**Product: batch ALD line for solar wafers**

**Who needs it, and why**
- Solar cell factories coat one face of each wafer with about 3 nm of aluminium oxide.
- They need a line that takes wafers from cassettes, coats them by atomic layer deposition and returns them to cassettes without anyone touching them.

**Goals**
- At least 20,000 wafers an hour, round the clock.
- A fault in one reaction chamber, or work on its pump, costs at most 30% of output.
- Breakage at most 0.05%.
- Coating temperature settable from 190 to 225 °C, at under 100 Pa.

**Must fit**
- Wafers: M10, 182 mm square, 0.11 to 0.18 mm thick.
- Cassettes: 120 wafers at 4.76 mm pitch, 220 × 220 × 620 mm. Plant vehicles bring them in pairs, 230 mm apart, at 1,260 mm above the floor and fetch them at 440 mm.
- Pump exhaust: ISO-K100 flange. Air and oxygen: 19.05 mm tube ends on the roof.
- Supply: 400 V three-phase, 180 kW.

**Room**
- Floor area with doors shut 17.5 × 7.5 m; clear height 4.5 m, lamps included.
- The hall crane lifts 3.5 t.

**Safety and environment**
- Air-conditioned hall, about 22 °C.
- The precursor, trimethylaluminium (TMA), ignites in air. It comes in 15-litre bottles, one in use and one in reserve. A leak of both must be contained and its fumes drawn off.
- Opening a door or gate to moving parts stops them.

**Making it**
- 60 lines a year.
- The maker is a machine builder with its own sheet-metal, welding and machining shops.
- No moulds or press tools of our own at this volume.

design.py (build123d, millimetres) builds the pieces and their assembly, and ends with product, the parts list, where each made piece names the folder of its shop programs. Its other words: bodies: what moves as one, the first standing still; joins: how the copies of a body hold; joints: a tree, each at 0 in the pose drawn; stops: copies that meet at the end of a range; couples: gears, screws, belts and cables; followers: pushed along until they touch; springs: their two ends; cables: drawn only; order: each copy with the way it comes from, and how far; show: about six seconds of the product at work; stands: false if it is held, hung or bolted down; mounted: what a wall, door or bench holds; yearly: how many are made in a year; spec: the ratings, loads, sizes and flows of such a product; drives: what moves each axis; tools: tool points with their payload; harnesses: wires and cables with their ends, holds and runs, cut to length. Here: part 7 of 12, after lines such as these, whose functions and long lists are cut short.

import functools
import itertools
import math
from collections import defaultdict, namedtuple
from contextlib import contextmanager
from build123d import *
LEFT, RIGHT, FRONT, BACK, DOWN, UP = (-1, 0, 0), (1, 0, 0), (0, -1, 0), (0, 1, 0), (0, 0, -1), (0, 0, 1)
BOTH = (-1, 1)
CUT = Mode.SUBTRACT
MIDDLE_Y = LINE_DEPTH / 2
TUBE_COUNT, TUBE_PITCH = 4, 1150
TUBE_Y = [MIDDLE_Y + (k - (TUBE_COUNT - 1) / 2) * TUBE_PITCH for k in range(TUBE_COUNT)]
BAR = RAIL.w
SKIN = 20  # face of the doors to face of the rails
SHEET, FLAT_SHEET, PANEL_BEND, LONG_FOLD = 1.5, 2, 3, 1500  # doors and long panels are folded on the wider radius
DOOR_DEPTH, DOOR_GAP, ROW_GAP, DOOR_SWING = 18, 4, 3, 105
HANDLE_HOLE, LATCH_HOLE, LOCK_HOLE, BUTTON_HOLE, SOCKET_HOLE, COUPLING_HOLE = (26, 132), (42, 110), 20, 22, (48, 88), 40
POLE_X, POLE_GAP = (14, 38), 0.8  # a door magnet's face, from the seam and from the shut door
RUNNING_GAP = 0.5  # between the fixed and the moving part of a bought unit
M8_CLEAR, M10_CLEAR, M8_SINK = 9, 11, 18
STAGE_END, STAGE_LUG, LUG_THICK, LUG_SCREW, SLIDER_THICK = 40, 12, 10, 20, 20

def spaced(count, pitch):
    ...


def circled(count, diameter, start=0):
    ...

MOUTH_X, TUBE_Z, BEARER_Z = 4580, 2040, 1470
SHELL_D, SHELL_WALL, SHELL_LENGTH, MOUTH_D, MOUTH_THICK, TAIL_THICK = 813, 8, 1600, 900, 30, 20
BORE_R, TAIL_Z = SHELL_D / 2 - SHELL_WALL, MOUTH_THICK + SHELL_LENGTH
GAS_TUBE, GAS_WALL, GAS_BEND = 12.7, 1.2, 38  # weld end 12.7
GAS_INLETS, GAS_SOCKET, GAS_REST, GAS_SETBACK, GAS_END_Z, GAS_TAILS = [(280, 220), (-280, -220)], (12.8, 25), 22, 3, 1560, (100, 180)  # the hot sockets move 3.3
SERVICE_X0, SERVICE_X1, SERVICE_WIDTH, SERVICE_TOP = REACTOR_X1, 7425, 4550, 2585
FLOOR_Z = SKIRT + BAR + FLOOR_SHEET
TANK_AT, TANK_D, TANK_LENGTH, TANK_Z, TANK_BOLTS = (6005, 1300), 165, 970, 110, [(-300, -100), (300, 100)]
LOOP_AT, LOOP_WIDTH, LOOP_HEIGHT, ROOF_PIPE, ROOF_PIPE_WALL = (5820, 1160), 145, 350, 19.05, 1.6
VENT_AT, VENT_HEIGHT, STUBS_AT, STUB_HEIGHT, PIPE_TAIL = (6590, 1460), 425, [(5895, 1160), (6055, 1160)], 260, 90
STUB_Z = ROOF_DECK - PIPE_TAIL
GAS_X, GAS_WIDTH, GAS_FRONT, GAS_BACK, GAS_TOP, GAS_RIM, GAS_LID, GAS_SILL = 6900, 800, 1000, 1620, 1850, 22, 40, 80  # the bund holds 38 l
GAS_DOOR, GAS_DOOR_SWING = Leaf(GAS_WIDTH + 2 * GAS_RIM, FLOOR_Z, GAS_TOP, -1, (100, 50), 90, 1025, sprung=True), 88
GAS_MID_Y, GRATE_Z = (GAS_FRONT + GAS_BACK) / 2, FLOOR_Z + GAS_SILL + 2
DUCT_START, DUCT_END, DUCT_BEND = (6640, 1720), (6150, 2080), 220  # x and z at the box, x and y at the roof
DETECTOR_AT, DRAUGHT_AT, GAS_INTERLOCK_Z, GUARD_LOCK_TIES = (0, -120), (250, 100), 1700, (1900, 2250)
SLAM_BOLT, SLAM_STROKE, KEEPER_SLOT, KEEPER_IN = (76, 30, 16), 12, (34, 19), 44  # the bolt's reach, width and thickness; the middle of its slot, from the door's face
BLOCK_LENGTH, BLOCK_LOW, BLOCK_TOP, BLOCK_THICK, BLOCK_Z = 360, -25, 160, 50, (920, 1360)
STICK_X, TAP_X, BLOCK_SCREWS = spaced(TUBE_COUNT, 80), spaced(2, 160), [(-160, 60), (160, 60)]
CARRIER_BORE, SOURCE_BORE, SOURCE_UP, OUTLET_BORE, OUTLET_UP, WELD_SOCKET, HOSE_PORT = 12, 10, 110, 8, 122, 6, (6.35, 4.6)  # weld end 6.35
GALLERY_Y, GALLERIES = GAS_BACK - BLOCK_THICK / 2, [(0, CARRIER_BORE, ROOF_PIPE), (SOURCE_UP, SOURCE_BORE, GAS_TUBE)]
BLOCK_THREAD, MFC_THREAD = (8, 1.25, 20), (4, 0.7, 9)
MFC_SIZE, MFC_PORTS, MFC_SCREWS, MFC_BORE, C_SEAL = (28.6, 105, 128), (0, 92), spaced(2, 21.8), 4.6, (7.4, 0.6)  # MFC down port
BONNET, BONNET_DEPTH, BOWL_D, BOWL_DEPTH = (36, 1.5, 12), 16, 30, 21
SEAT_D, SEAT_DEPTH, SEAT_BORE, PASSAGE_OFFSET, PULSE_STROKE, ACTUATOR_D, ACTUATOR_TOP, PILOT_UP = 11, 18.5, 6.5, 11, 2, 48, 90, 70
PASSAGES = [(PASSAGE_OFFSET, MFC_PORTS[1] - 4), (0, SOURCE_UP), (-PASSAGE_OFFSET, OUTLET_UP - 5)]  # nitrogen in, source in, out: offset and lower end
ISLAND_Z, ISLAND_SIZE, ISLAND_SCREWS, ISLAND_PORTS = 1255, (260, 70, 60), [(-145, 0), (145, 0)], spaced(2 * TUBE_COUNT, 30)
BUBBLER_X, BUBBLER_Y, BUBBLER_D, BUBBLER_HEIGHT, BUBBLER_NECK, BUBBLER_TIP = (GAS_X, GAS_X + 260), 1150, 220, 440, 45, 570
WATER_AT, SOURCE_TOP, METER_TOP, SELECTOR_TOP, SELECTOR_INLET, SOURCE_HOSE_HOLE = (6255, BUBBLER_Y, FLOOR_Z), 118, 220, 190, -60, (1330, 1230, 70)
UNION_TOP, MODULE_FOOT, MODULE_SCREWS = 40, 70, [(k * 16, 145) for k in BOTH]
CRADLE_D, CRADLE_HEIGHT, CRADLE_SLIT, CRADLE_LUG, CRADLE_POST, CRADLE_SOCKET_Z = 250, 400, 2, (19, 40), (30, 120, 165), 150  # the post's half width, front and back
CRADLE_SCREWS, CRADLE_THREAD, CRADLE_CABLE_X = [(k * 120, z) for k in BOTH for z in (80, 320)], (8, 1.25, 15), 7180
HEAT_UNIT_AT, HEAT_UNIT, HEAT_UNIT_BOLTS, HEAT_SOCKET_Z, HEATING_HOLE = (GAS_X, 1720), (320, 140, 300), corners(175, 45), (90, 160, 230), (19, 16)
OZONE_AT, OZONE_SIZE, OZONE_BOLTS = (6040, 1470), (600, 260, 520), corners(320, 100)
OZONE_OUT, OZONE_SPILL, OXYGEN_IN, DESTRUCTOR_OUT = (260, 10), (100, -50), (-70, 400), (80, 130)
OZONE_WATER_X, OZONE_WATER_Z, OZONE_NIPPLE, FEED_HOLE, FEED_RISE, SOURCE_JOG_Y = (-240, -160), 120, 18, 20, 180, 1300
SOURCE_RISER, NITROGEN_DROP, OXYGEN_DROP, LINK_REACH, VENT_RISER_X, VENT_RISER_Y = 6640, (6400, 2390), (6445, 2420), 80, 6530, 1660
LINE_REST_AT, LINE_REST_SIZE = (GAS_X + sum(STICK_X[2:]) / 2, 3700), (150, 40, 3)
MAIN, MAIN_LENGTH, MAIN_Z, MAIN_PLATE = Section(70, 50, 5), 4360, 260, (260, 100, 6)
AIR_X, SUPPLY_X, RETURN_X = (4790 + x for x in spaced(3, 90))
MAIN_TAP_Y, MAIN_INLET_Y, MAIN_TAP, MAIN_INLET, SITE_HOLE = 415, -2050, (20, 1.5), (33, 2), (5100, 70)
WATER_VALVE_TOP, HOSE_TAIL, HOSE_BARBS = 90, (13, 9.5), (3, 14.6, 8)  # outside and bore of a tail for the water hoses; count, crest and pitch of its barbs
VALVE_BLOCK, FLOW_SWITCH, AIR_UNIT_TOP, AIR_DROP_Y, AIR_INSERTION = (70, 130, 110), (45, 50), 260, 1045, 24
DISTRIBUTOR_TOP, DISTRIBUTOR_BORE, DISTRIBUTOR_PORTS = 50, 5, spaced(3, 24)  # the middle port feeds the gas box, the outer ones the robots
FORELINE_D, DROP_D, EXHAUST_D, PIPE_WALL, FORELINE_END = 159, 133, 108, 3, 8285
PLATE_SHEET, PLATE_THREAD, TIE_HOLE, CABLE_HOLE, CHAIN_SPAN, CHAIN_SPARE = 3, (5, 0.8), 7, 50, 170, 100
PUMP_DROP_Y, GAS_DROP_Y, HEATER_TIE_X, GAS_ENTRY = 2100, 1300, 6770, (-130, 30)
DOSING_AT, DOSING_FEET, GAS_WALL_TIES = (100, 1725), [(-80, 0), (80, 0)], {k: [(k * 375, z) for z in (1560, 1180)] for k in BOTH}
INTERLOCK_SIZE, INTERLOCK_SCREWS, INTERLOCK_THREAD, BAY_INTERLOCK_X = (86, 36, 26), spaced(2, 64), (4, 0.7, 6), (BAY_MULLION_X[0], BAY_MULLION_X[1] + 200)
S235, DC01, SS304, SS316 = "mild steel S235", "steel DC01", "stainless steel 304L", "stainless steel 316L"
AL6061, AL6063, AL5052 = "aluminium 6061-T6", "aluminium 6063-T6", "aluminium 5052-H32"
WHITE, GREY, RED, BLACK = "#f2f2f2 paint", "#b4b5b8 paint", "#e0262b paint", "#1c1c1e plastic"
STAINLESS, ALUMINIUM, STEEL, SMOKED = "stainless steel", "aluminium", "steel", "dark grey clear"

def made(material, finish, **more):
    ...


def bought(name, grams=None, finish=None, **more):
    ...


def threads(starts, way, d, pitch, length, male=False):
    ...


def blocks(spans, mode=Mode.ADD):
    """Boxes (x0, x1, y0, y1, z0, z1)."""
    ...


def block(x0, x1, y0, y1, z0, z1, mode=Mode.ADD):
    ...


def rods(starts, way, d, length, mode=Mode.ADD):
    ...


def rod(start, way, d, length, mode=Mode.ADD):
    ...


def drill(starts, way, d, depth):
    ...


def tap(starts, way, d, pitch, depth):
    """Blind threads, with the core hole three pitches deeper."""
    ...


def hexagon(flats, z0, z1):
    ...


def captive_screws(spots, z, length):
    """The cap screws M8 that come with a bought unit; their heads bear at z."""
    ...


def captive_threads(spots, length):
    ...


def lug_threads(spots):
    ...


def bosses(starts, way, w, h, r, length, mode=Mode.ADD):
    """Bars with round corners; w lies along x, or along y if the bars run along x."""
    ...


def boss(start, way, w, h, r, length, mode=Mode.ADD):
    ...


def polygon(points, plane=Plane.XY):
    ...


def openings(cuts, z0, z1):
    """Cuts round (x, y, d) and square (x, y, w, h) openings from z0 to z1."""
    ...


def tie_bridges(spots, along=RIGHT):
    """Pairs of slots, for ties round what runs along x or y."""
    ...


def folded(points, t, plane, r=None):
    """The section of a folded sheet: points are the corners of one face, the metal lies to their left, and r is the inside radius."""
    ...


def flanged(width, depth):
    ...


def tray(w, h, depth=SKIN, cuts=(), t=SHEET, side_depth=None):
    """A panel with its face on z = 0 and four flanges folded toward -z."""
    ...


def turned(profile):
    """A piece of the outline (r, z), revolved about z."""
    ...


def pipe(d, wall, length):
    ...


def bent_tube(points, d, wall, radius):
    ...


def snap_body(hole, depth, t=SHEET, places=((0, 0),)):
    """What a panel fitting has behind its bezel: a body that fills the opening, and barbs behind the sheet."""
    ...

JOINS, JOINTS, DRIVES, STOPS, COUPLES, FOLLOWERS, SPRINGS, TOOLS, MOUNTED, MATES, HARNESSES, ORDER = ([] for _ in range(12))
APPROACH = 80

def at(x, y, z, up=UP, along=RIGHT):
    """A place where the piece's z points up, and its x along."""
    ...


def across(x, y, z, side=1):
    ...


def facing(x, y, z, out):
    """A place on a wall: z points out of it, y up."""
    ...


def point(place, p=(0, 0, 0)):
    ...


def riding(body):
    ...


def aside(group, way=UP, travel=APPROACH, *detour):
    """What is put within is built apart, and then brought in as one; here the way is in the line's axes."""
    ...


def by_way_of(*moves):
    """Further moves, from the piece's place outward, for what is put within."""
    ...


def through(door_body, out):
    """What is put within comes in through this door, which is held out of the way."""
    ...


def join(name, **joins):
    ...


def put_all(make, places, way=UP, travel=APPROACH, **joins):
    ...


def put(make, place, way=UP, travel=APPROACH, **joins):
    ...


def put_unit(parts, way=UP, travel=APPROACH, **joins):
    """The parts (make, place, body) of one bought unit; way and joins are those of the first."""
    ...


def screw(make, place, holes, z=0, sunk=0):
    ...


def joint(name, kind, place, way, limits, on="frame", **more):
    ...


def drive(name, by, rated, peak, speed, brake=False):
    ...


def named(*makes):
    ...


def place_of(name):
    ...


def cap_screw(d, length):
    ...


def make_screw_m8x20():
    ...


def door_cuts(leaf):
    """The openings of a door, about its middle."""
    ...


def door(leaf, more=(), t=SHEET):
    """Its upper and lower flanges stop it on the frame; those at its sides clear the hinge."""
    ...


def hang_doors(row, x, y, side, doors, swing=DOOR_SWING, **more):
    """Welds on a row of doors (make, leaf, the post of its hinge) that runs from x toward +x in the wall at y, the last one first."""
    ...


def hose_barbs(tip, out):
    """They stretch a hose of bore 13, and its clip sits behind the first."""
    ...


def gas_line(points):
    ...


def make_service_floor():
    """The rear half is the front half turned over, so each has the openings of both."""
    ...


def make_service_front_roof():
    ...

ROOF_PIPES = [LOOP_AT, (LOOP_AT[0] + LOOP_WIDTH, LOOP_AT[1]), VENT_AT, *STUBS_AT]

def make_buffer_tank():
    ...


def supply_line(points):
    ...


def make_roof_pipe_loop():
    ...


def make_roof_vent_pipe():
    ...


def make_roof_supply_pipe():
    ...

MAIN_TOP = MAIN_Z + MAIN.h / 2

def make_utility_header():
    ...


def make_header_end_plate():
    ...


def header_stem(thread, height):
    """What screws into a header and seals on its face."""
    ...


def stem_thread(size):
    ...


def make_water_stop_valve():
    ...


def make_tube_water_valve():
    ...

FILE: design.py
@bought("air distributor M20 x 1.5 with seal and three push-in fittings 10", 190, ALUMINIUM, material=AL6061, threads=stem_thread(MAIN_TAP))
def make_air_distributor():
    with BuildPart() as distributor:
        header_stem(MAIN_TAP[0], 16)
        boss((0, 0, 14), UP, 24, 76, 4, 20)
        rods([(0, y, 14) for y in DISTRIBUTOR_PORTS], UP, 18, DISTRIBUTOR_TOP - 14)
        drill([(0, 0, -8)], UP, 12, 36)
        drill([(0, DISTRIBUTOR_PORTS[0], 24)], BACK, 10, 2 * DISTRIBUTOR_PORTS[-1])
        drill([(0, y, 24) for y in DISTRIBUTOR_PORTS], UP, DISTRIBUTOR_BORE, DISTRIBUTOR_TOP)
    return distributor.part


@bought("angle flow switch 24 V, 5 to 30 l/min, M20 x 1.5 with EPDM seal, check valve and hose tail 13", 380, "brass", material="brass CW617N", threads=stem_thread(MAIN_TAP))
def make_water_flow_switch():
    reach, z = FLOW_SWITCH
    with BuildPart() as switch:
        header_stem(MAIN_TAP[0], 30)
        boss((0, 0, 28), UP, 36, 36, 5, 44)
        add(turned([(0, 72), (16, 72), (16, 120), (6, 120), (6, 132), (0, 132)]))
        rod((0, 0, z), RIGHT, HOSE_TAIL[0], reach)
        hose_barbs((reach, 0, z), RIGHT)
        drill([(0, 0, -8)], UP, 14, z + 16)
        drill([(0, 0, z)], RIGHT, HOSE_TAIL[1], reach)
    return switch.part


@bought("air service unit with filter, regulator 6 bar, gauge and dump valve 24 V, M33 x 2, compression fitting 19.05", 1900, "#3a6ea8 paint", material=AL6061,
        threads=stem_thread(MAIN_INLET))
def make_air_service_unit():
    with BuildPart() as unit:
        header_stem(MAIN_INLET[0], AIR_UNIT_TOP)
        bosses([(0, 0, z) for z in (30, 98, 166)], UP, 66, 66, 8, 64)
        hexagon(36, AIR_UNIT_TOP - 20, AIR_UNIT_TOP)
        rod((0, 0, 198), BACK, 52, 140)  # filter
        rod((0, 0, 130), BACK, 44, 100)  # regulator
        rod((0, 0, 130), LEFT, 50, 52)  # gauge
        boss((0, 0, 62), BACK, 30, 40, 3, 85)  # solenoid
        drill([(0, 0, -8)], UP, ROOF_PIPE - 2 * ROOF_PIPE_WALL, AIR_UNIT_TOP + 8)
        drill([(0, 0, AIR_UNIT_TOP)], DOWN, ROOF_PIPE, AIR_INSERTION)  # the tube bottoms here, and the nut swages the ferrules onto it
    return unit.part


@bought("valve block 24 V, three 5/3 valves and a double 3/2, with throttles and silencer, M20 x 1.5", 950, "#3a6ea8 paint", material=AL6061, threads=stem_thread(MAIN_TAP))
def make_tube_valve_block():
    w, length, top = VALVE_BLOCK
    with BuildPart() as valves:
        header_stem(MAIN_TAP[0], 20)
        boss((0, 0, 18), UP, w, length, 3, 30)
        bosses([(0, y, 48) for y in spaced(4, 30)], UP, w - 6, 26, 3, top - 48)
        rod((0, length / 2, 33), BACK, 16, 25)
        drill([(0, 0, -8)], UP, 12, 40)
    return valves.part


AIR_UNIT_Y = MIDDLE_Y + MAIN_INLET_Y
AIR_ROUTE = [(*STUBS_AT[0], STUB_Z), (*STUBS_AT[0], 2350), (STUBS_AT[0][0], AIR_DROP_Y, 2350), (STUBS_AT[0][0], AIR_DROP_Y, 700), (AIR_X, AIR_UNIT_Y, 700),
             (AIR_X, AIR_UNIT_Y, MAIN_TOP + AIR_UNIT_TOP - AIR_INSERTION)]


@made(SS316, STAINLESS)
def make_air_feed():
    return supply_line(AIR_ROUTE)


def weld_mains(floors):
    with aside("utility headers"):
        headers = put_all(make_utility_header, [across(x, MIDDLE_Y, MAIN_Z, side) for x, side in ((AIR_X, 1), (SUPPLY_X, -1), (RETURN_X, 1))])
        ends = [put(make_header_end_plate, facing(SUPPLY_X, MIDDLE_Y + k * MAIN_LENGTH / 2, FLOOR_Z + MAIN_PLATE[1] / 2, (0, k, 0)), weld=headers) for k in BOTH]
    for end, floor in zip(ends, floors):
        join(end, weld=floor)


def fit_mains():
    """Gives the air feed."""
    put_all(make_water_stop_valve, [Pos(x, MIDDLE_Y + k * MAIN_INLET_Y, MAIN_TOP) for x, k in ((SUPPLY_X, -1), (RETURN_X, 1))])
    put_all(make_tube_water_valve, [Pos(SUPPLY_X, y - MAIN_TAP_Y, MAIN_TOP) for y in TUBE_Y])
    put_all(make_water_flow_switch, [Pos(RETURN_X, y + MAIN_TAP_Y, MAIN_TOP) for y in TUBE_Y])
    put_all(make_tube_valve_block, [Pos(AIR_X, y + MAIN_TAP_Y, MAIN_TOP) for y in TUBE_Y])
    with by_way_of((0, 100, 0)):
        put_all(make_tube_water_valve, [Pos(x, MIDDLE_Y, MAIN_TOP) for x in (SUPPLY_X, RETURN_X)])  # for the ozone generator
        put(make_air_distributor, Pos(AIR_X, MIDDLE_Y, MAIN_TOP))
    unit = put(make_air_service_unit, Pos(AIR_X, AIR_UNIT_Y, MAIN_TOP))
    with by_way_of((0, -100, 0), (0, 0, -AIR_INSERTION - 2), (0, -300, 0)):
        return put(make_air_feed, Pos(), travel=AIR_INSERTION + 2, crimp=unit)


# ======== Gas box. Nitrogen runs through a flow controller and the bowl of a pulse valve to each of the eight lines;
# the valve lets its source in for a pulse, and the nitrogen purges the line. Two TMA bubblers feed the lower manifold, water or ozone the upper.

def manifold_place(gas):
    return facing(GAS_X, GAS_BACK - BLOCK_THICK, BLOCK_Z[gas], FRONT)


@made(SS304, STAINLESS)
def make_gas_box_wall():
    x, depth, t = GAS_WIDTH / 2, GAS_BACK - GAS_FRONT, FLAT_SHEET
    ports = [*((u, OUTLET_UP, 24) for u in STICK_X), *((u, 0, CABLE_HOLE) for u in TAP_X), *((*p, M8_CLEAR) for p in BLOCK_SCREWS)]
    cuts = [*((u, z + v, d) for z in BLOCK_Z for u, v, d in ports), *((u, ISLAND_Z, M8_CLEAR) for u, _ in ISLAND_SCREWS), (0, ISLAND_Z, 160, 40),
            (DUCT_START[0] - GAS_X, DUCT_START[1], EXHAUST_D - 2 * PIPE_WALL), *((CRADLE_CABLE_X - GAS_X, FLOOR_Z + z, BUTTON_HOLE) for z in HEAT_SOCKET_Z[1:]),
            *((DOSING_AT[0] + u, DOSING_AT[1], BUTTON_HOLE) for u, _ in DOSING_FEET), *tie_bridges(GAS_WALL_TIES[-1] + GAS_WALL_TIES[1], BACK)]
    with BuildPart() as wall:  # z toward the door, y up from the floor of the hall
        section = [(-x - GAS_RIM, depth - t), (-x, depth - t), (-x, -t), (x, -t), (x, depth - t), (x + GAS_RIM, depth - t)]
        extrude(folded(section, t, Plane.XZ.offset(-FLOOR_Z)), GAS_TOP - FLOOR_Z, dir=BACK)
        openings(cuts, -t, 0)
        bosses([(x, GRATE_Z + 140 + y, depth - 190) for y in spaced(5, 24)], LEFT, 10, 200, 4, t, CUT)  # air sweeps in past the bubblers, on the side away from the water
        boss((-x, BLOCK_Z[1] - FEED_RISE / 2, BLOCK_THICK / 2), RIGHT, FEED_RISE + FEED_HOLE + 2, FEED_HOLE + 2, FEED_HOLE / 2, t, CUT)  # the nitrogen feed rises into place
        boss((-x, GAS_DOOR.latch_z, depth + SKIN - KEEPER_IN), RIGHT, *KEEPER_SLOT, 1, t, CUT)
        switch = [(GAS_FRONT + BAR / 2, z, d) for z, _, d in ((GAS_INTERLOCK_Z, 0, BUTTON_HOLE), *interlock_holes([GAS_INTERLOCK_Z]))]
        for y, z, d in ((GALLERY_Y, BLOCK_Z[1] + SOURCE_UP, FEED_HOLE), SOURCE_HOSE_HOLE, *switch):
            drill([(-x, z, GAS_BACK - y)], RIGHT, d, t)
    return wall.part


@made(SS304, STAINLESS)
def make_gas_box_pan():
    y, t = (GAS_BACK - GAS_FRONT) / 2, FLAT_SHEET
    with BuildPart() as pan:  # floor and sill, seal-welded to the three walls
        extrude(folded([(-y, GAS_SILL), (-y, 0), (y, 0)], t, Plane.YZ), GAS_WIDTH / 2 - t, both=True)
        fillet(pan.edges().filter_by(Axis.Z).group_by(Axis.Y)[-1], t)
    return pan.part


@made(SS304, STAINLESS)
def make_bund_grate():
    w, depth, t = 2 * (BUBBLER_X[1] - BUBBLER_X[0]), BUBBLER_D + 40, 3
    with BuildPart() as grate:  # the bubblers slide in over the sill
        extrude(folded(flanged(depth, GRATE_Z - FLOOR_Z - FLAT_SHEET), t, Plane.YZ), w / 2, both=True)
        openings([(x, 0, 20, depth - 100) for x in spaced(6, 85)], -t, 0)
    return grate.part


@made(SS304, STAINLESS)
def make_gas_box_door():
    return door(GAS_DOOR, t=FLAT_SHEET)


SLAM_LATCH = "weld-in flush slam latch 112 x 62, all stainless, with sprung bolt"
SLAM_POCKET, SLAM_BOLT_Z = (40, 18), (1 + KEEPER_IN - KEEPER_SLOT[1] / 2, 1 + KEEPER_IN - KEEPER_SLOT[1] / 2 + SLAM_BOLT[2])


@bought(SLAM_LATCH, 380, STAINLESS, material=SS304)
def make_slam_latch_case():
    (w, h), (x, y), (front, back), gap = GAS_DOOR.latch, SLAM_POCKET, SLAM_BOLT_Z, RUNNING_GAP
    with BuildPart() as case:
        boss((0, 0, 0), UP, w + 12, h + 12, 6, 2)
        boss((0, 0, 0), DOWN, w - 0.6, h - 0.6, 4, back + 3)
        block(-x, x, -y - gap, y + gap, -back - gap, 2, CUT)
        block(-w / 2, -x, -SLAM_BOLT[1] / 2 - gap, SLAM_BOLT[1] / 2 + gap, -back - gap, gap - front, CUT)
    return case.part


@bought(SLAM_LATCH, 220, STAINLESS, material=SS304)
def make_slam_latch_bolt():
    (x, y), (front, back), (reach, width, _) = SLAM_POCKET, SLAM_BOLT_Z, SLAM_BOLT
    with BuildPart() as bolt:  # its bevel rides over the wall's rim as the door falls shut
        block(-x, x - SLAM_STROKE, -y, y, -back, 0)
        boss((-SLAM_STROKE / 2, 0, 0), DOWN, 44, 28, 6, 22, CUT)  # finger cup
        extrude(polygon([(-x, -front), (-reach, -front), (-reach, -front - 1), (SLAM_STROKE - 1 - reach, -back), (-x, -back)], Plane.XZ), width / 2, both=True)
    return bolt.part


@bought("self-adhesive intumescent strip 10 x 2; from 180 C it swells twentyfold", 120, BLACK, material="graphite")
def make_fire_strip():
    w, h = GAS_DOOR.width - 20, GAS_DOOR.high - GAS_DOOR.low - 20
    with BuildPart() as strip:  # in a fire it closes the gap between the door and the box's mouth
        block(-w / 2, w / 2, -h / 2, h / 2, -2, 0)
        block(10 - w / 2, w / 2 - 10, 10 - h / 2, h / 2 - 10, -2, 0, CUT)
    return strip.part


@made(SS304, STAINLESS)
def make_gas_box_lid():
    return tray(GAS_WIDTH - 2 * FLAT_SHEET, GAS_BACK - GAS_FRONT, GAS_LID, [*((*p, BUTTON_HOLE) for p in (DETECTOR_AT, DRAUGHT_AT)), (*GAS_ENTRY, CABLE_HOLE)], FLAT_SHEET)


def cradle_half(sense):
    """The shell behind (1) or before (-1) a bubbler's axis, with the lugs for the screws across the slit."""
    r, (width, length) = CRADLE_D / 2, CRADLE_LUG
    add(pipe(CRADLE_D, r - BUBBLER_D / 2, CRADLE_HEIGHT))
    blocks([(x - width / 2, x + width / 2, 0, sense * length, z - width, z + width) for x, z in CRADLE_SCREWS])
    block(-CRADLE_D, CRADLE_D, -CRADLE_SLIT * (sense < 0), -sense * r, 0, CRADLE_HEIGHT, CUT)


@bought("weld-on thermostat cradle for a bubbler 220, with Peltier element 48 V 100 W, Pt100, level sensor and module post", 8300, STAINLESS, material=SS304,
        threads=threads([(x, 0, z) for x, z in CRADLE_SCREWS], BACK, *CRADLE_THREAD[:2], LUG_SCREW)
        + threads([(*p, BUBBLER_TIP + MODULE_FOOT) for p in MODULE_SCREWS], DOWN, *CRADLE_THREAD[:2], LUG_SCREW))
def make_bubbler_cradle():
    half, front, back = CRADLE_POST
    with BuildPart() as cradle:  # its post carries the source module, and takes the spanner's torque
        cradle_half(1)
        block(-half, half, front, back, 0, BUBBLER_TIP + MODULE_FOOT)
        blocks([(x - 3, x + 3, back - 15, back, 200, CRADLE_HEIGHT) for x in spaced(4, 12)], CUT)  # heat sink
        drill([(x, 0, z) for x, z in CRADLE_SCREWS], BACK, CRADLE_THREAD[0], LUG_SCREW)
        drill([(*p, BUBBLER_TIP + MODULE_FOOT) for p in MODULE_SCREWS], DOWN, CRADLE_THREAD[0], LUG_SCREW)
    return cradle.part


@bought("lagged clamping shell for a bubbler cradle, with four captive screws M8", 2800, STAINLESS, material=SS304,
        threads=threads([(x, 0, z) for x, z in CRADLE_SCREWS], BACK, *CRADLE_THREAD, male=True))
def make_cradle_shell():
    heads = [(x, -CRADLE_LUG[1], z) for x, z in CRADLE_SCREWS]
    with BuildPart() as shell:
        cradle_half(-1)
        drill(heads, FRONT, 15, CRADLE_D / 2)
        add([at(*p, FRONT) * cap_screw(8, CRADLE_LUG[1] + CRADLE_THREAD[2]) for p in heads])
    return shell.part


@bought("eleven-zone heat controller 400 V 1.3 kW with outputs of 48 V, Pt100 and level inputs, a cut-out at 100 C in each zone, field bus and four captive screws M8",
        9500, "#d8d8da paint", material=DC01, threads=lug_threads(HEAT_UNIT_BOLTS))
def make_heat_controller():
    """It holds the bubblers at 18 C, under the temperature of all that their vapour passes, and the eight lines at 60 C."""
    w, depth, h = HEAT_UNIT
    with BuildPart() as controller:
        boss((0, 0, 0), UP, w, depth, 6, h)
        boss((0, 0, 0), UP, w + 60, depth - 20, 6, LUG_THICK)
        captive_screws(HEAT_UNIT_BOLTS, LUG_THICK, LUG_SCREW)
        blocks([(-120, 120, depth / 2 - 3, depth / 2, z, z + 6) for z in range(60, 260, 20)], CUT)  # vents
    return controller.part

@made(SS304, STAINLESS)
def make_line_rest():
    (w, flange, t), levels = LINE_REST_SIZE, [z + OUTLET_UP - FLOOR_Z for z in BLOCK_Z]
    with BuildPart() as rest:  # it carries the long lines of tubes 3 and 4
        extrude(folded([(w / 2, -flange), (w / 2, 0), (-w / 2, 0), (-w / 2, -flange)], t, Plane.XZ), levels[1] + flange, dir=BACK)
        openings([(GAS_X + x - LINE_REST_AT[0], z - drop, d) for x in STICK_X[2:] for z in levels for drop, d in ((0, 13), HEATING_HOLE)], -t, 0)
    return rest.part


@bought("snap-in flame and ozone detector 24 V, relay contacts", 420, "#d01820 plastic", material="PBT-GF30")
def make_gas_detector():
    with BuildPart() as detector:
        add(turned([(0, 0), (45, 0), (45, 45), (30, 62), (14, 62), (14, 80), (0, 80)]))
        snap_body(BUTTON_HOLE, 16, FLAT_SHEET)
    return detector.part


@bought("snap-in differential pressure switch 24 V, 20 to 300 Pa", 150, "#9a9b9e plastic", material="PC")
def make_draught_switch():
    with BuildPart() as switch:
        add(turned([(0, 0), (38, 0), (38, 24), (28, 26), (28, 55), (0, 55)]))
        snap_body(BUTTON_HOLE, 16, FLAT_SHEET)
    return switch.part


def magnet_poles(z0, z1):
    """They reach from the middle of a rail to just short of the sheet of a door, or of two doors on both sides of their seam."""
    blocks([(k * POLE_X[0], k * POLE_X[1], 0, SKIN + BAR / 2 - SHEET - POLE_GAP, z0, z1) for k in BOTH])


INTERLOCK_THREADS = threads([(x, 0, 0) for x in INTERLOCK_SCREWS], DOWN, *INTERLOCK_THREAD, male=True)


@bought("guard-locking interlock 24 V with sockets in its ends, side and base for series wiring, two two-channel heads, each with a holding solenoid of 250 N, and two captive tamper-proof screws M4",
        420, "#d8b020 plastic", material="PBT-GF30", threads=INTERLOCK_THREADS)
def make_frame_interlock():
    """It keeps its doors shut while what is behind them has power or gas."""
    (w, depth, h), (d, _, length) = INTERLOCK_SIZE, INTERLOCK_THREAD
    with BuildPart() as switch:
        boss((0, 0, 0), UP, w, depth, 4, h)
        magnet_poles(1, h)
        rods([(x, 0, 0) for x in INTERLOCK_SCREWS], DOWN, d, length)
        rods([(x, 0, h) for x in INTERLOCK_SCREWS], UP, 7.6, 2.2)
        extrude([Pos(x, 0, h + 2.2) * polygon(circled(6, 2.9)).face() for x in INTERLOCK_SCREWS], -1.5, mode=CUT)
    return switch.part


def interlock_holes(xs, middle=0):
    return [(x + k - middle, 0, INTERLOCK_THREAD[0]) for x in xs for k in INTERLOCK_SCREWS]


@made(SS316, STAINLESS)
def make_gas_manifold():
    half, mid = BLOCK_LENGTH / 2, -BLOCK_THICK / 2
    ports = [(x, y) for x in STICK_X for y in MFC_PORTS]
    core, thread = (BONNET[0] - BONNET[1]) / 2, BONNET[0] / 2
    bowl = turned([(0, 0), (thread, 0), (thread, -BONNET[2]), (core, -BONNET[2]), (core, -BONNET_DEPTH), (BOWL_D / 2, -BONNET_DEPTH), (BOWL_D / 2, -BOWL_DEPTH),
                   (SEAT_D / 2, -BOWL_DEPTH), (SEAT_D / 2, -SEAT_DEPTH), (0, -SEAT_DEPTH)])
    with BuildPart() as manifold:
        block(-half, half, BLOCK_LOW, BLOCK_TOP, -BLOCK_THICK, 0)
        for y, bore, tube in GALLERIES:  # with a weld socket at each end
            drill([(-half, y, mid)], RIGHT, bore, BLOCK_LENGTH)
            drill([(-half, y, mid), (half - WELD_SOCKET, y, mid)], RIGHT, tube, WELD_SOCKET)
        drill(ports, DOWN, *C_SEAL)  # MFC down port base
        for y, depth in zip(MFC_PORTS, (-mid, -mid - PASSAGE_OFFSET)):
            drill([(x, y) for x in STICK_X], DOWN, MFC_BORE, depth)
        tap([(x + k, y) for x, y in ports for k in MFC_SCREWS], DOWN, *MFC_THREAD)
        add([at(x, BLOCK_TOP, mid, BACK) * bowl for x in STICK_X], mode=CUT)
        for offset, y in PASSAGES:
            drill([(x, BLOCK_TOP, mid + offset) for x in STICK_X], FRONT, SEAT_BORE, BLOCK_TOP - y)
        outlets = [(x, OUTLET_UP, -BLOCK_THICK) for x in STICK_X]
        drill(outlets, UP, OUTLET_BORE, -mid - PASSAGE_OFFSET)
        drill(outlets, UP, GAS_TUBE, WELD_SOCKET)
        drill([(x, 0) for x in TAP_X], DOWN, HOSE_PORT[1], BLOCK_THICK)  # nitrogen for the sources in front, for the purge valves behind
        drill([(x, 0, z) for x in TAP_X for z in (0, WELD_SOCKET - BLOCK_THICK)], DOWN, HOSE_PORT[0], WELD_SOCKET)
        tap([(x, y, -BLOCK_THICK) for x, y in BLOCK_SCREWS], UP, *BLOCK_THREAD)
    return manifold.part


MFC_HOLES = [(x, y, 0) for x in MFC_SCREWS for y in MFC_PORTS]


@bought("mass flow controller 20 l/min nitrogen, 24 V, down port 1.125, with C-seals and four captive screws M4", 750, STAINLESS, material=SS316,
        threads=threads(MFC_HOLES, DOWN, 4, 0.7, 7, male=True))
def make_flow_controller():
    (w, length, height), mid = MFC_SIZE, MFC_PORTS[1] / 2
    with BuildPart() as controller:
        boss((0, mid, 0), UP, w, length, 1, 10)
        boss((0, mid, 10), UP, w, length - 26, 3, height - 10)
        boss((0, mid, height), UP, 12, 30, 3, 6)  # D-sub socket
        rods(MFC_HOLES, DOWN, 4, 7)
        rods([(x, y, 10) for x, y, _ in MFC_HOLES], UP, 6.5, 4)
        extrude([Pos(x, y, 14) * polygon(circled(6, 3.5)).face() for x, y, _ in MFC_HOLES], -2.2, mode=CUT)
        drill([(0, y) for y in MFC_PORTS], UP, MFC_BORE, 5)
        block(-3, 3, -3, MFC_PORTS[1] + 3, 3, 8, CUT)
    return controller.part


PULSE_VALVE = "ALD valve actuator, air to open and spring to close, with metal diaphragm and PFA seat pad, bonnet M36 x 1.5"


@bought(PULSE_VALVE, 520, "#3a6ea8 paint", material=SS316, threads=threads([(0, 0, 0)], DOWN, *BONNET[:2], BONNET[2] - 1, male=True))
def make_pulse_valve_actuator():
    r, nose = ACTUATOR_D / 2, BONNET[0] / 2 - 1
    with BuildPart() as actuator:
        add(turned([(8.1, -BONNET_DEPTH), (nose, -BONNET_DEPTH), (nose, 1 - BONNET[2]), (nose + 1, 1 - BONNET[2]), (nose + 1, 26), (r, 30), (r, ACTUATOR_TOP - 4),
                    (r - 4, ACTUATOR_TOP), (0, ACTUATOR_TOP), (0, 50), (8.1, 50)]))
        hexagon(41, 4, 20)
        drill([(0, 0)], UP, 16.2, 50)
    return actuator.part


@bought(PULSE_VALVE, 90, STAINLESS, material=SS316)
def make_pulse_valve_stem():
    return turned([(0, -SEAT_DEPTH), (8, -SEAT_DEPTH), (8, 50 - PULSE_STROKE), (0, 50 - PULSE_STROKE)])


@bought("bulkhead pilot valve island 24 V, eight 3/2 valves, 5 ms", 1300, "#9a9b9e plastic", material=AL6061, threads=threads([(*p, 0) for p in ISLAND_SCREWS], UP, 8, 1.25, 20))
def make_pilot_valve_island():
    w, h, depth = ISLAND_SIZE
    with BuildPart() as island:
        boss((0, 0, 0), UP, w + 60, h, 4, 20)
        bosses([(x, 0, 20) for x in ISLAND_PORTS], UP, 24, h - 6, 3, depth - 20)
        drill(ISLAND_SCREWS, UP, 8, 20)
    return island.part


@bought("pressure switch 24 V, 0 to 4 bar, 316L, weld end 19.05", 260, STAINLESS, material=SS316)
def make_nitrogen_switch():
    r = ROOF_PIPE / 2
    return turned([(6, -WELD_SOCKET), (r, -WELD_SOCKET), (r, 60), (17, 64), (17, 125), (6, 125), (6, 138), (0, 138), (0, 60), (6, 60)])


FACE_SEAL, SMALL_SEAL = (22.23, 1.814), (14.29, 1.411)  # 7/8-14 and 9/16-18
LARGE_NOSE, SMALL_NOSE = (FACE_SEAL[0], 19, 19.4, 14.5, 10.2), (SMALL_SEAL[0], 15.7, 12.2, 7.85, 4.6)  # face seal 1/2 and 1/4 male: thread, its end, nose, bead and bore


def face_seal_nose(length, size=LARGE_NOSE):
    """Its bead lies on z = 0."""
    (r, _, nose, bead, _), end = (d / 2 for d in size), -size[1]
    return turned([(0, -length), (r - 2, -length), (r - 2, end), (r, end), (r, -4.8), (nose, -4.8), (nose, -0.4),
                   (bead + 0.65, -0.4), (bead + 0.2, 0), (bead - 0.2, 0), (bead - 0.65, -0.4), (0, -0.4)])


def nose_thread(x, y, tip):
    return threads([(x, y, tip - 4.8)], DOWN, *FACE_SEAL, 14.2, male=True)


BUBBLER_THREADS = nose_thread(BUBBLER_NECK, 0, BUBBLER_TIP) + threads([(-BUBBLER_NECK, 0, BUBBLER_TIP - 4.8)], DOWN, *SMALL_SEAL, 10.9, male=True)


@bought("bubbler 15 l for TMA or water, 316L, two diaphragm valves, face seal 1/4 in and 1/2 out", 16_000, STAINLESS, material=SS316, threads=BUBBLER_THREADS)
def make_precursor_bubbler():
    """Nitrogen goes down the dip tube under the first valve; the vapour leaves by the second."""
    r, necks, tip = BUBBLER_D / 2, [(k * BUBBLER_NECK, 0) for k in BOTH], BUBBLER_TIP
    with BuildPart() as vessel:
        rod((0, 0, 0), UP, BUBBLER_D, BUBBLER_HEIGHT)
        chamfer(vessel.edges().sort_by(Axis.Z)[-1], 36)
        add([Pos(*p, tip) * face_seal_nose(tip - BUBBLER_HEIGHT, size) for p, size in zip(necks, (SMALL_NOSE, LARGE_NOSE))])
        bosses([(*p, tip - 66) for p in necks], UP, 36, 36, 3, 40)
        add([at(x, 0, tip - 46, FRONT) * turned([(0, 0), (12, 0), (12, 45), (24, 48), (24, 66), (0, 70)]) for x, _ in necks])  # hand wheels
        add(turned([(0, 8), (r - 4, 8), (r - 4, BUBBLER_HEIGHT - 40), (r - 40, BUBBLER_HEIGHT - 6), (0, BUBBLER_HEIGHT - 6)]), mode=CUT)
        rod((*necks[0], 25), UP, GAS_TUBE, BUBBLER_HEIGHT - 25)
        for p, size in zip(necks, (SMALL_NOSE, LARGE_NOSE)):
            drill([(*p, tip)], DOWN, size[-1], tip - 25)
    return vessel.part


def face_seal_union(thread, flats):
    """A gland with its female nut; the gasket lies on z = 0."""
    with BuildPart() as union:
        hexagon(flats, -13.5, 8.9)
        rod((0, 0, 0), UP, GAS_TUBE, UNION_TOP)
        drill([(0, 0)], DOWN, thread, 13.5)
    return union.part


def union_thread(x, size):
    return threads([(x, 0, -13.5)], UP, *size, 11)


@bought("bubbler source module 24 V 4 W with field bus, 316L: flow controller 5 l/min, check valve, and inlet, outlet and purge bypass valves that shut without current; "
        "face seal 1/4 and 1/2 nuts on bellows of 15 stroke, weld end 12.7, bracket with two captive screws M8", 3600, STAINLESS, material=SS316,
        threads=union_thread(BUBBLER_NECK, FACE_SEAL) + union_thread(-BUBBLER_NECK, SMALL_SEAL)
        + threads([(*p, MODULE_FOOT) for p in MODULE_SCREWS], DOWN, *CRADLE_THREAD, male=True))
def make_source_module():
    x, top = BUBBLER_NECK, MODULE_FOOT + 40
    with BuildPart() as module:  # it meters the dose, keeps the liquid out of the nitrogen, and sweeps both unions before a bubbler is changed
        add([Pos(-x, 0) * face_seal_union(SMALL_SEAL[0], 19), Pos(x, 0) * face_seal_union(FACE_SEAL[0], 27)])
        rods([(k * x, 0, UNION_TOP) for k in BOTH], UP, GAS_TUBE, MODULE_FOOT - UNION_TOP)
        rods([(k * x, 0, z) for k in BOTH for z in range(18, MODULE_FOOT - 6, 8)], UP, 22, 5)  # the bellows let the nuts lift off the noses
        boss((0, 0, MODULE_FOOT), UP, 2 * x + 40, 40, 3, 40)
        block(-CRADLE_POST[0], CRADLE_POST[0], 0, CRADLE_POST[2], MODULE_FOOT, MODULE_FOOT + LUG_THICK)
        captive_screws(MODULE_SCREWS, MODULE_FOOT + LUG_THICK, LUG_THICK + CRADLE_THREAD[2])
        rods([(u, -20, top - 20) for u in spaced(3, x)], FRONT, 32, 60)
        boss((-x + 10, 0, top), UP, 60, 40, 3, METER_TOP - top)
        rod((x, 0, top), UP, GAS_TUBE, SOURCE_TOP - top)
        drill([(-x, 0)], UP, SMALL_NOSE[-1], METER_TOP)
        drill([(x, 0)], UP, LARGE_NOSE[-1], SOURCE_TOP)
    return module.part


@bought("oxidant selector 24 V 3 W with field bus and its end resistor, 316L: two valves that shut without current, each behind a check valve; face seal 1/2 nut, two weld ends 12.7",
        1700, STAINLESS, material=SS316, threads=union_thread(0, FACE_SEAL))
def make_oxidant_selector():
    ports, mid = (0, SELECTOR_INLET), UNION_TOP + 25
    with BuildPart() as selector:  # ozone comes in from below, water vapour from above
        add(face_seal_union(FACE_SEAL[0], 27))
        boss((0, SELECTOR_INLET / 2, UNION_TOP), UP, 40, 40 - SELECTOR_INLET, 3, 50)
        rods([(20, y, mid) for y in ports], RIGHT, 32, 60)
        rods([(0, y, mid) for y in ports], UP, GAS_TUBE, SELECTOR_TOP - mid)
        drill([(0, 0, 0), (0, SELECTOR_INLET, mid)], UP, LARGE_NOSE[-1], SELECTOR_TOP)
    return selector.part


@bought("weld plug 12.7, 316L", 12, STAINLESS, material=SS316)
def make_gallery_plug():
    return turned([(0, -WELD_SOCKET), (GAS_TUBE / 2, -WELD_SOCKET), (GAS_TUBE / 2, WELD_SOCKET), (0, WELD_SOCKET)])


@bought("water-cooled ozone generator 400 V 3 kW, 250 g/h, with flow controllers and check valves at its inlets, back-pressure valve, catalytic destructor, leak monitor and four captive screws M8",
        64_800, "#d8d8da paint", material=SS316, threads=nose_thread(*OZONE_OUT, OZONE_SIZE[2] + 30) + captive_threads(OZONE_BOLTS, 10))
def make_ozone_generator():
    w, depth, h = OZONE_SIZE
    inlet, outlet, spill = (w / 2 + 30, *OXYGEN_IN), (*OZONE_OUT, h + 30), (*OZONE_SPILL, h + 30)
    vent = (*OZONE_SPILL, spill[2] + DESTRUCTOR_OUT[1])
    with BuildPart() as generator:
        boss((0, 0, 0), UP, w, depth, 8, h)
        bosses([(0, y, 0) for _, y in OZONE_BOLTS[:2]], UP, w + 70, 40, 6, LUG_THICK)
        captive_screws(OZONE_BOLTS, LUG_THICK, 20)
        bosses([(x, -depth / 2, h - 45) for x in spaced(2, 260)], BACK, 120, 40, 4, 2, CUT)  # displays
        rod(inlet, LEFT, ROOF_PIPE, 30)
        rod(spill, DOWN, GAS_TUBE, 30)
        add(Pos(outlet) * face_seal_nose(30))
        block(30 - w / 2, w / 2 - 30, -90, 30, OXYGEN_IN[1] - 30, OXYGEN_IN[1] + 30, CUT)  # discharge cell
        drill([inlet], LEFT, ROOF_PIPE - 2 * ROOF_PIPE_WALL, 70)
        add(Pos(spill) * turned([(0, 0), (GAS_TUBE / 2, 0), (GAS_TUBE / 2, 20), (50, 30), (50, 170), (40, 180), (0, 180)]))  # destructor
        rod(vent, BACK, ROOF_PIPE, DESTRUCTOR_OUT[0])
        add(Pos(spill) * turned([(0, 0), (5.1, 0), (5.1, 34), (47, 34), (47, 166), (0, 166)]), mode=CUT)
        drill([vent], BACK, ROOF_PIPE - 2 * ROOF_PIPE_WALL, DESTRUCTOR_OUT[0])
        drill([outlet, spill], DOWN, 10.2, h + 30 - OXYGEN_IN[1])
        rods([(x, depth / 2, OZONE_WATER_Z) for x in OZONE_WATER_X], BACK, 20, OZONE_NIPPLE)  # cooling water
    return generator.part


# The lines lie in the axes of the whole line, and are orbital welded.
SOCKET_X = {k: GAS_X + k * (BLOCK_LENGTH / 2 - WELD_SOCKET) for k in BOTH}
OZONE_TOP = FLOOR_Z + OZONE_SIZE[2] + 30
SPILL_AT = (OZONE_AT[0] + OZONE_SPILL[0], OZONE_AT[1] + OZONE_SPILL[1], OZONE_TOP)
SELECTOR_AT = (OZONE_AT[0] + OZONE_OUT[0], OZONE_AT[1] + OZONE_OUT[1], OZONE_TOP)
BUBBLERS_AT = [*((x, BUBBLER_Y, GRATE_Z) for x in BUBBLER_X), WATER_AT]
VAPOUR_AT = [(x + BUBBLER_NECK, y, z + BUBBLER_TIP + SOURCE_TOP) for x, y, z in BUBBLERS_AT]


def run_to(start, *legs):
    """A line's corners: each leg names the coordinates that change."""
    points = [dict(zip("xyz", start))]
    for leg in legs:
        points.append(points[-1] | leg)
    return list(dict.fromkeys(tuple(p.values()) for p in points))


def source_route(start, gas, end, *jog):
    return run_to(start, {"z": BLOCK_Z[gas] + SOURCE_UP}, *jog, {"y": GALLERY_Y}, {"x": SOCKET_X[end]})


def manifold_outlet(gas, tube):
    return (GAS_X + STICK_X[tube], GAS_BACK - WELD_SOCKET, BLOCK_Z[gas] + OUTLET_UP)


@made(SS316, STAINLESS)
def make_third_gas_run():
    return pipe(GAS_TUBE, GAS_WALL, 2 * TUBE_PITCH)


@made(SS316, STAINLESS)
def make_fourth_gas_run():
    return pipe(GAS_TUBE, GAS_WALL, 3 * TUBE_PITCH)


GAS_RUNS = {2: make_third_gas_run, 3: make_fourth_gas_run}  # straight lengths through the line rest, to which the far deliveries are orbital-welded


def delivery_route(gas, tube):
    x, y, z = manifold_outlet(gas, tube)
    start = (x, y + tube * TUBE_PITCH * (tube in GAS_RUNS), z)
    return run_to(start, {"y": TUBE_Y[tube] + GAS_INLETS[0][0]}, {"x": MOUTH_X + TAIL_Z + TAIL_THICK + GAS_TAILS[gas]}, {"z": GAS_END_Z})


DUTY_ROUTE, SPARE_ROUTE = source_route(VAPOUR_AT[0], 0, -1, {"y": SOURCE_JOG_Y}, {"x": SOURCE_RISER}), source_route(VAPOUR_AT[1], 0, 1)
WATER_ROUTE = run_to(VAPOUR_AT[2], {"z": OZONE_TOP + SELECTOR_TOP + LINK_REACH}, {"y": SELECTOR_AT[1] + SELECTOR_INLET}, {"z": OZONE_TOP + SELECTOR_TOP})
OXIDANT_ROUTE = source_route((*SELECTOR_AT[:2], OZONE_TOP + SELECTOR_TOP), 1, -1)
TANK_ROUTE = run_to((LOOP_AT[0], TANK_AT[1], STUB_Z), {"z": STUB_Z - LINK_REACH}, {"y": LOOP_AT[1]}, {"z": STUB_Z})
NITROGEN_ROUTE = run_to((*ROOF_PIPES[1], STUB_Z), {"z": NITROGEN_DROP[1]}, {"x": NITROGEN_DROP[0]}, {"z": BLOCK_Z[1]}, {"y": GALLERY_Y}, {"x": SOCKET_X[-1]})
LINK_ROUTE = run_to((SOCKET_X[1], GALLERY_Y, BLOCK_Z[1]), {"x": GAS_X + GAS_WIDTH / 2 - 45}, {"z": BLOCK_Z[0]}, {"x": SOCKET_X[1]})
OXYGEN_ROUTE = run_to((*STUBS_AT[1], STUB_Z), {"z": OXYGEN_DROP[1]}, {"x": OXYGEN_DROP[0]}, {"z": FLOOR_Z + OXYGEN_IN[1]}, {"y": OZONE_AT[1] + OXYGEN_IN[0]},
                      {"x": OZONE_AT[0] + OZONE_SIZE[0] / 2 + 30})
VENT_ROUTE = run_to((SPILL_AT[0], SPILL_AT[1] + DESTRUCTOR_OUT[0], OZONE_TOP + DESTRUCTOR_OUT[1]), {"y": VENT_RISER_Y}, {"x": VENT_RISER_X}, {"z": OXYGEN_DROP[1]},
                    dict(zip("xy", VENT_AT)), {"z": STUB_Z})
DUCT_ROUTE = run_to((DUCT_START[0], GAS_BACK + FLAT_SHEET, DUCT_START[1]), {"y": DUCT_END[1]}, {"x": DUCT_END[0], "z": SERVICE_TOP - 300}, {"z": SERVICE_TOP + 10})


@made(SS316, STAINLESS)
def make_water_vapour_line():
    return gas_line(WATER_ROUTE)


@made(SS316, STAINLESS)
def make_duty_source_line():
    return gas_line(DUTY_ROUTE)


@made(SS316, STAINLESS)
def make_spare_source_line():
    return gas_line(SPARE_ROUTE)


@made(SS316, STAINLESS)
def make_oxidant_feed():
    return gas_line(OXIDANT_ROUTE)


@made(SS316, STAINLESS)
def make_tank_link():
    return supply_line(TANK_ROUTE)


@made(SS316, STAINLESS)
def make_nitrogen_feed():
    return supply_line(NITROGEN_ROUTE)


@made(SS316, STAINLESS)
def make_nitrogen_link():
    return supply_line(LINK_ROUTE)


@made(SS316, STAINLESS)
def make_oxygen_feed():
    return supply_line(OXYGEN_ROUTE)


@made(SS316, STAINLESS)
def make_vent_riser():
    return supply_line(VENT_ROUTE)


@made(SS316, STAINLESS)
def make_first_precursor_delivery():
    return gas_line(delivery_route(0, 0))


@made(SS316, STAINLESS)
def make_second_precursor_delivery():
    return gas_line(delivery_route(0, 1))


@made(SS316, STAINLESS)
def make_third_precursor_delivery():
    return gas_line(delivery_route(0, 2))


@made(SS316, STAINLESS)
def make_fourth_precursor_delivery():
    return gas_line(delivery_route(0, 3))


@made(SS316, STAINLESS)
def make_first_oxidant_delivery():
    return gas_line(delivery_route(1, 0))


@made(SS316, STAINLESS)
def make_second_oxidant_delivery():
    return gas_line(delivery_route(1, 1))


@made(SS316, STAINLESS)
def make_third_oxidant_delivery():
    return gas_line(delivery_route(1, 2))


@made(SS316, STAINLESS)
def make_fourth_oxidant_delivery():
    return gas_line(delivery_route(1, 3))


DELIVERIES = [(make_first_precursor_delivery, make_first_oxidant_delivery), (make_second_precursor_delivery, make_second_oxidant_delivery),
              (make_third_precursor_delivery, make_third_oxidant_delivery), (make_fourth_precursor_delivery, make_fourth_oxidant_delivery)]


@made(SS304, STAINLESS)
def make_extract_duct():
    return bent_tube(DUCT_ROUTE, EXHAUST_D, PIPE_WALL, DUCT_BEND)


def fit_manifold(gas, word):
    place = manifold_place(gas)
    with aside(word + " manifold", FRONT, 700):
        manifold = put(make_gas_manifold, place)
        if gas == 0:
            put(make_nitrogen_switch, facing(GAS_X - BLOCK_LENGTH / 2, GALLERY_Y, BLOCK_Z[gas], LEFT), weld=manifold)
        else:
            put(make_gallery_plug, facing(GAS_X + BLOCK_LENGTH / 2, GALLERY_Y, BLOCK_Z[gas] + SOURCE_UP, RIGHT), weld=manifold)
        put_all(make_flow_controller, [place * Pos(x, 0, 0) for x in STICK_X])
        for number, x in enumerate(STICK_X, 1):
            name, bonnet = f"{word} valve {number}", place * at(x, BLOCK_TOP, -BLOCK_THICK / 2, BACK)
            drive(name, put_unit([(make_pulse_valve_actuator, bonnet), (make_pulse_valve_stem, bonnet, name)]), 350, 450, 200)
            joint(name, "slide", bonnet, UP, (0, PULSE_STROKE))
    screw(make_screw_m8x20, place * Rot(0, 180, 0), BLOCK_SCREWS, BLOCK_THICK + FLAT_SHEET)
    MATES.append([manifold, "MFC down port base", point(place, (STICK_X[0], MFC_PORTS[1] / 2, 0)), FRONT])
    return manifold


def fit_source(spot, seat):
    """The bubbler slides into its cradle and is clamped there; gives the source module."""
    tip = Pos(spot) * Pos(0, 0, BUBBLER_TIP)
    can = put(make_precursor_bubbler, Pos(spot), FRONT, 400, rests=seat)
    MATES.append([can, "face seal 1/2 male", point(tip, (BUBBLER_NECK, 0, 0)), UP])
    put(make_cradle_shell, Pos(spot), FRONT, 400)
    return put(make_source_module, tip, travel=20)


def build_gas_box():
    """Gives the wall and the manifolds."""
    pan = put(make_gas_box_pan, Pos(GAS_X, GAS_MID_Y, FLOOR_Z))
    grate = put(make_bund_grate, Pos(sum(BUBBLER_X) / 2, BUBBLER_Y, GRATE_Z), weld=pan)
    wall = put(make_gas_box_wall, facing(GAS_X, GAS_BACK, 0, FRONT), BACK, 2 * APPROACH, weld=pan)
    lid = put(make_gas_box_lid, Pos(GAS_X, GAS_MID_Y, GAS_TOP), weld=wall)
    fit_board(make_dosing_board, put(make_dosing_carrier, place_of(wall) * Pos(DOSING_AT), snap=wall))
    lower, upper = fit_manifold(0, "precursor"), fit_manifold(1, "oxidant")
    with by_way_of((0, -700, 0)):
        put(make_nitrogen_link, Pos(), RIGHT, 2 * WELD_SOCKET, weld=[lower, upper])
        for spot in BUBBLERS_AT[:2]:
            put(make_bubbler_cradle, Pos(spot), travel=5, weld=grate)
    island = facing(GAS_X, GAS_BACK, ISLAND_Z, FRONT)
    for spot, line, way in zip(BUBBLERS_AT, (make_duty_source_line, make_spare_source_line), (LEFT, RIGHT)):
        module = fit_source(spot, grate)
        with by_way_of((0, 0, 90), (0, -700, 0)):
            put(line, Pos(), way, 2 * WELD_SOCKET, weld=[module, lower])
    put(make_pilot_valve_island, island)
    screw(make_screw_m8x20, island * Rot(0, 180, 0), ISLAND_SCREWS, FLAT_SHEET)
    for make, (x, y) in ((make_gas_detector, DETECTOR_AT), (make_draught_switch, DRAUGHT_AT)):
        put(make, at(GAS_X + x, GAS_MID_Y + y, GAS_TOP - FLAT_SHEET, DOWN), snap=lid)
    put(make_frame_interlock, at(GAS_X - GAS_WIDTH / 2 + FLAT_SHEET, GAS_FRONT + BAR / 2, GAS_INTERLOCK_Z, RIGHT, UP))
    hang_gas_door(wall)
    return wall, (lower, upper)


def hang_gas_door(wall):
    """It shuts and latches by itself, and nothing that holds it can melt."""
    latch = "gas box latch"
    (body, name, place, leaf), = hang_doors("gas box", GAS_X - GAS_DOOR.width / 2, GAS_FRONT - SKIN, -1, [(make_gas_box_door, GAS_DOOR, wall)], GAS_DOOR_SWING,
                                           after={"service door 2": DOOR_SWING, latch: SLAM_STROKE})
    seat = place * Pos(door_cuts(leaf)[0][:2])
    with riding(body), by_way_of((0, -APPROACH, 0)):  # both go on while the door stands open
        with through(body, FRONT):
            put(make_fire_strip, place * Pos(0, 0, -FLAT_SHEET), glue=name)
        with through(body, FRONT):
            case, bolt = put_unit([(make_slam_latch_case, seat), (make_slam_latch_bolt, seat, latch)], RIGHT, 2 * SLAM_STROKE, weld=name)
    joint(latch, "slide", seat, RIGHT, (0, SLAM_STROKE), on=body)
    STOPS.extend([{"joint": body, "at": 0, "between": [name, wall]}, *({"joint": latch, "at": end, "between": [bolt, case]} for end in (0, SLAM_STROKE))])


def weld_delivery(gas, tube, source):
    if tube in GAS_RUNS:
        source = put(GAS_RUNS[tube], at(*manifold_outlet(gas, tube), BACK), weld=source)
    return put(DELIVERIES[tube][gas], Pos(), BACK, weld=source)


def build_gas_system():
    """Gives the two delivery lines of each tube."""
    forward, rearward = (0, -1000, 0), (0, SERVICE_WIDTH, 0)
    with through("service door 2", FRONT):
        with aside("ozone unit", UP, 20, (GAS_X - OZONE_AT[0], 0, 0), forward):
            generator = put(make_ozone_generator, Pos(*OZONE_AT, FLOOR_Z))
            selector = put(make_oxidant_selector, Pos(SELECTOR_AT))
        with by_way_of(forward):
            put(make_heat_controller, Pos(*HEAT_UNIT_AT, FLOOR_Z), travel=20)
        with aside("gas box", UP, 5, forward):
            wall, manifolds = build_gas_box()
    join(wall, weld=only(make_service_floor))
    loop, vent, oxygen, tank, roof = (named(make)[-1] for make in (make_roof_pipe_loop, make_roof_vent_pipe, make_roof_supply_pipe, make_buffer_tank, make_service_front_roof))
    put(make_tank_link, Pos(), DOWN, 200, weld=[tank, loop])
    round_box = [(0, 700, 0), (400, 0, 0), rearward]
    with through("service rear door 1", BACK):
        with by_way_of((0, 0, -20), *round_box):
            put(make_oxygen_feed, Pos(), RIGHT, 20, weld=[oxygen, generator])
        with by_way_of((0, 0, -FEED_RISE), (-250, 0, 0), *round_box):
            put(make_nitrogen_feed, Pos(), LEFT, 2 * WELD_SOCKET, weld=[loop, manifolds[1]])
        with by_way_of(*round_box):
            put(make_oxidant_feed, Pos(), LEFT, 250, weld=[selector, manifolds[1]])
    with through("service door 1", FRONT), by_way_of(forward):
        put(make_bubbler_cradle, Pos(WATER_AT), travel=20, weld=only(make_service_floor))
        put(make_water_vapour_line, Pos(), weld=[fit_source(WATER_AT, only(make_service_floor)), selector])
    with through("service rear door 1", BACK), by_way_of(rearward):
        put(make_vent_riser, Pos(), BACK, 200, weld=[vent, generator])
        put(make_extract_duct, Pos(), DOWN, weld=[wall, roof])
        return [[weld_delivery(gas, tube, manifold) for gas, manifold in enumerate(manifolds)] for tube in range(TUBE_COUNT)]
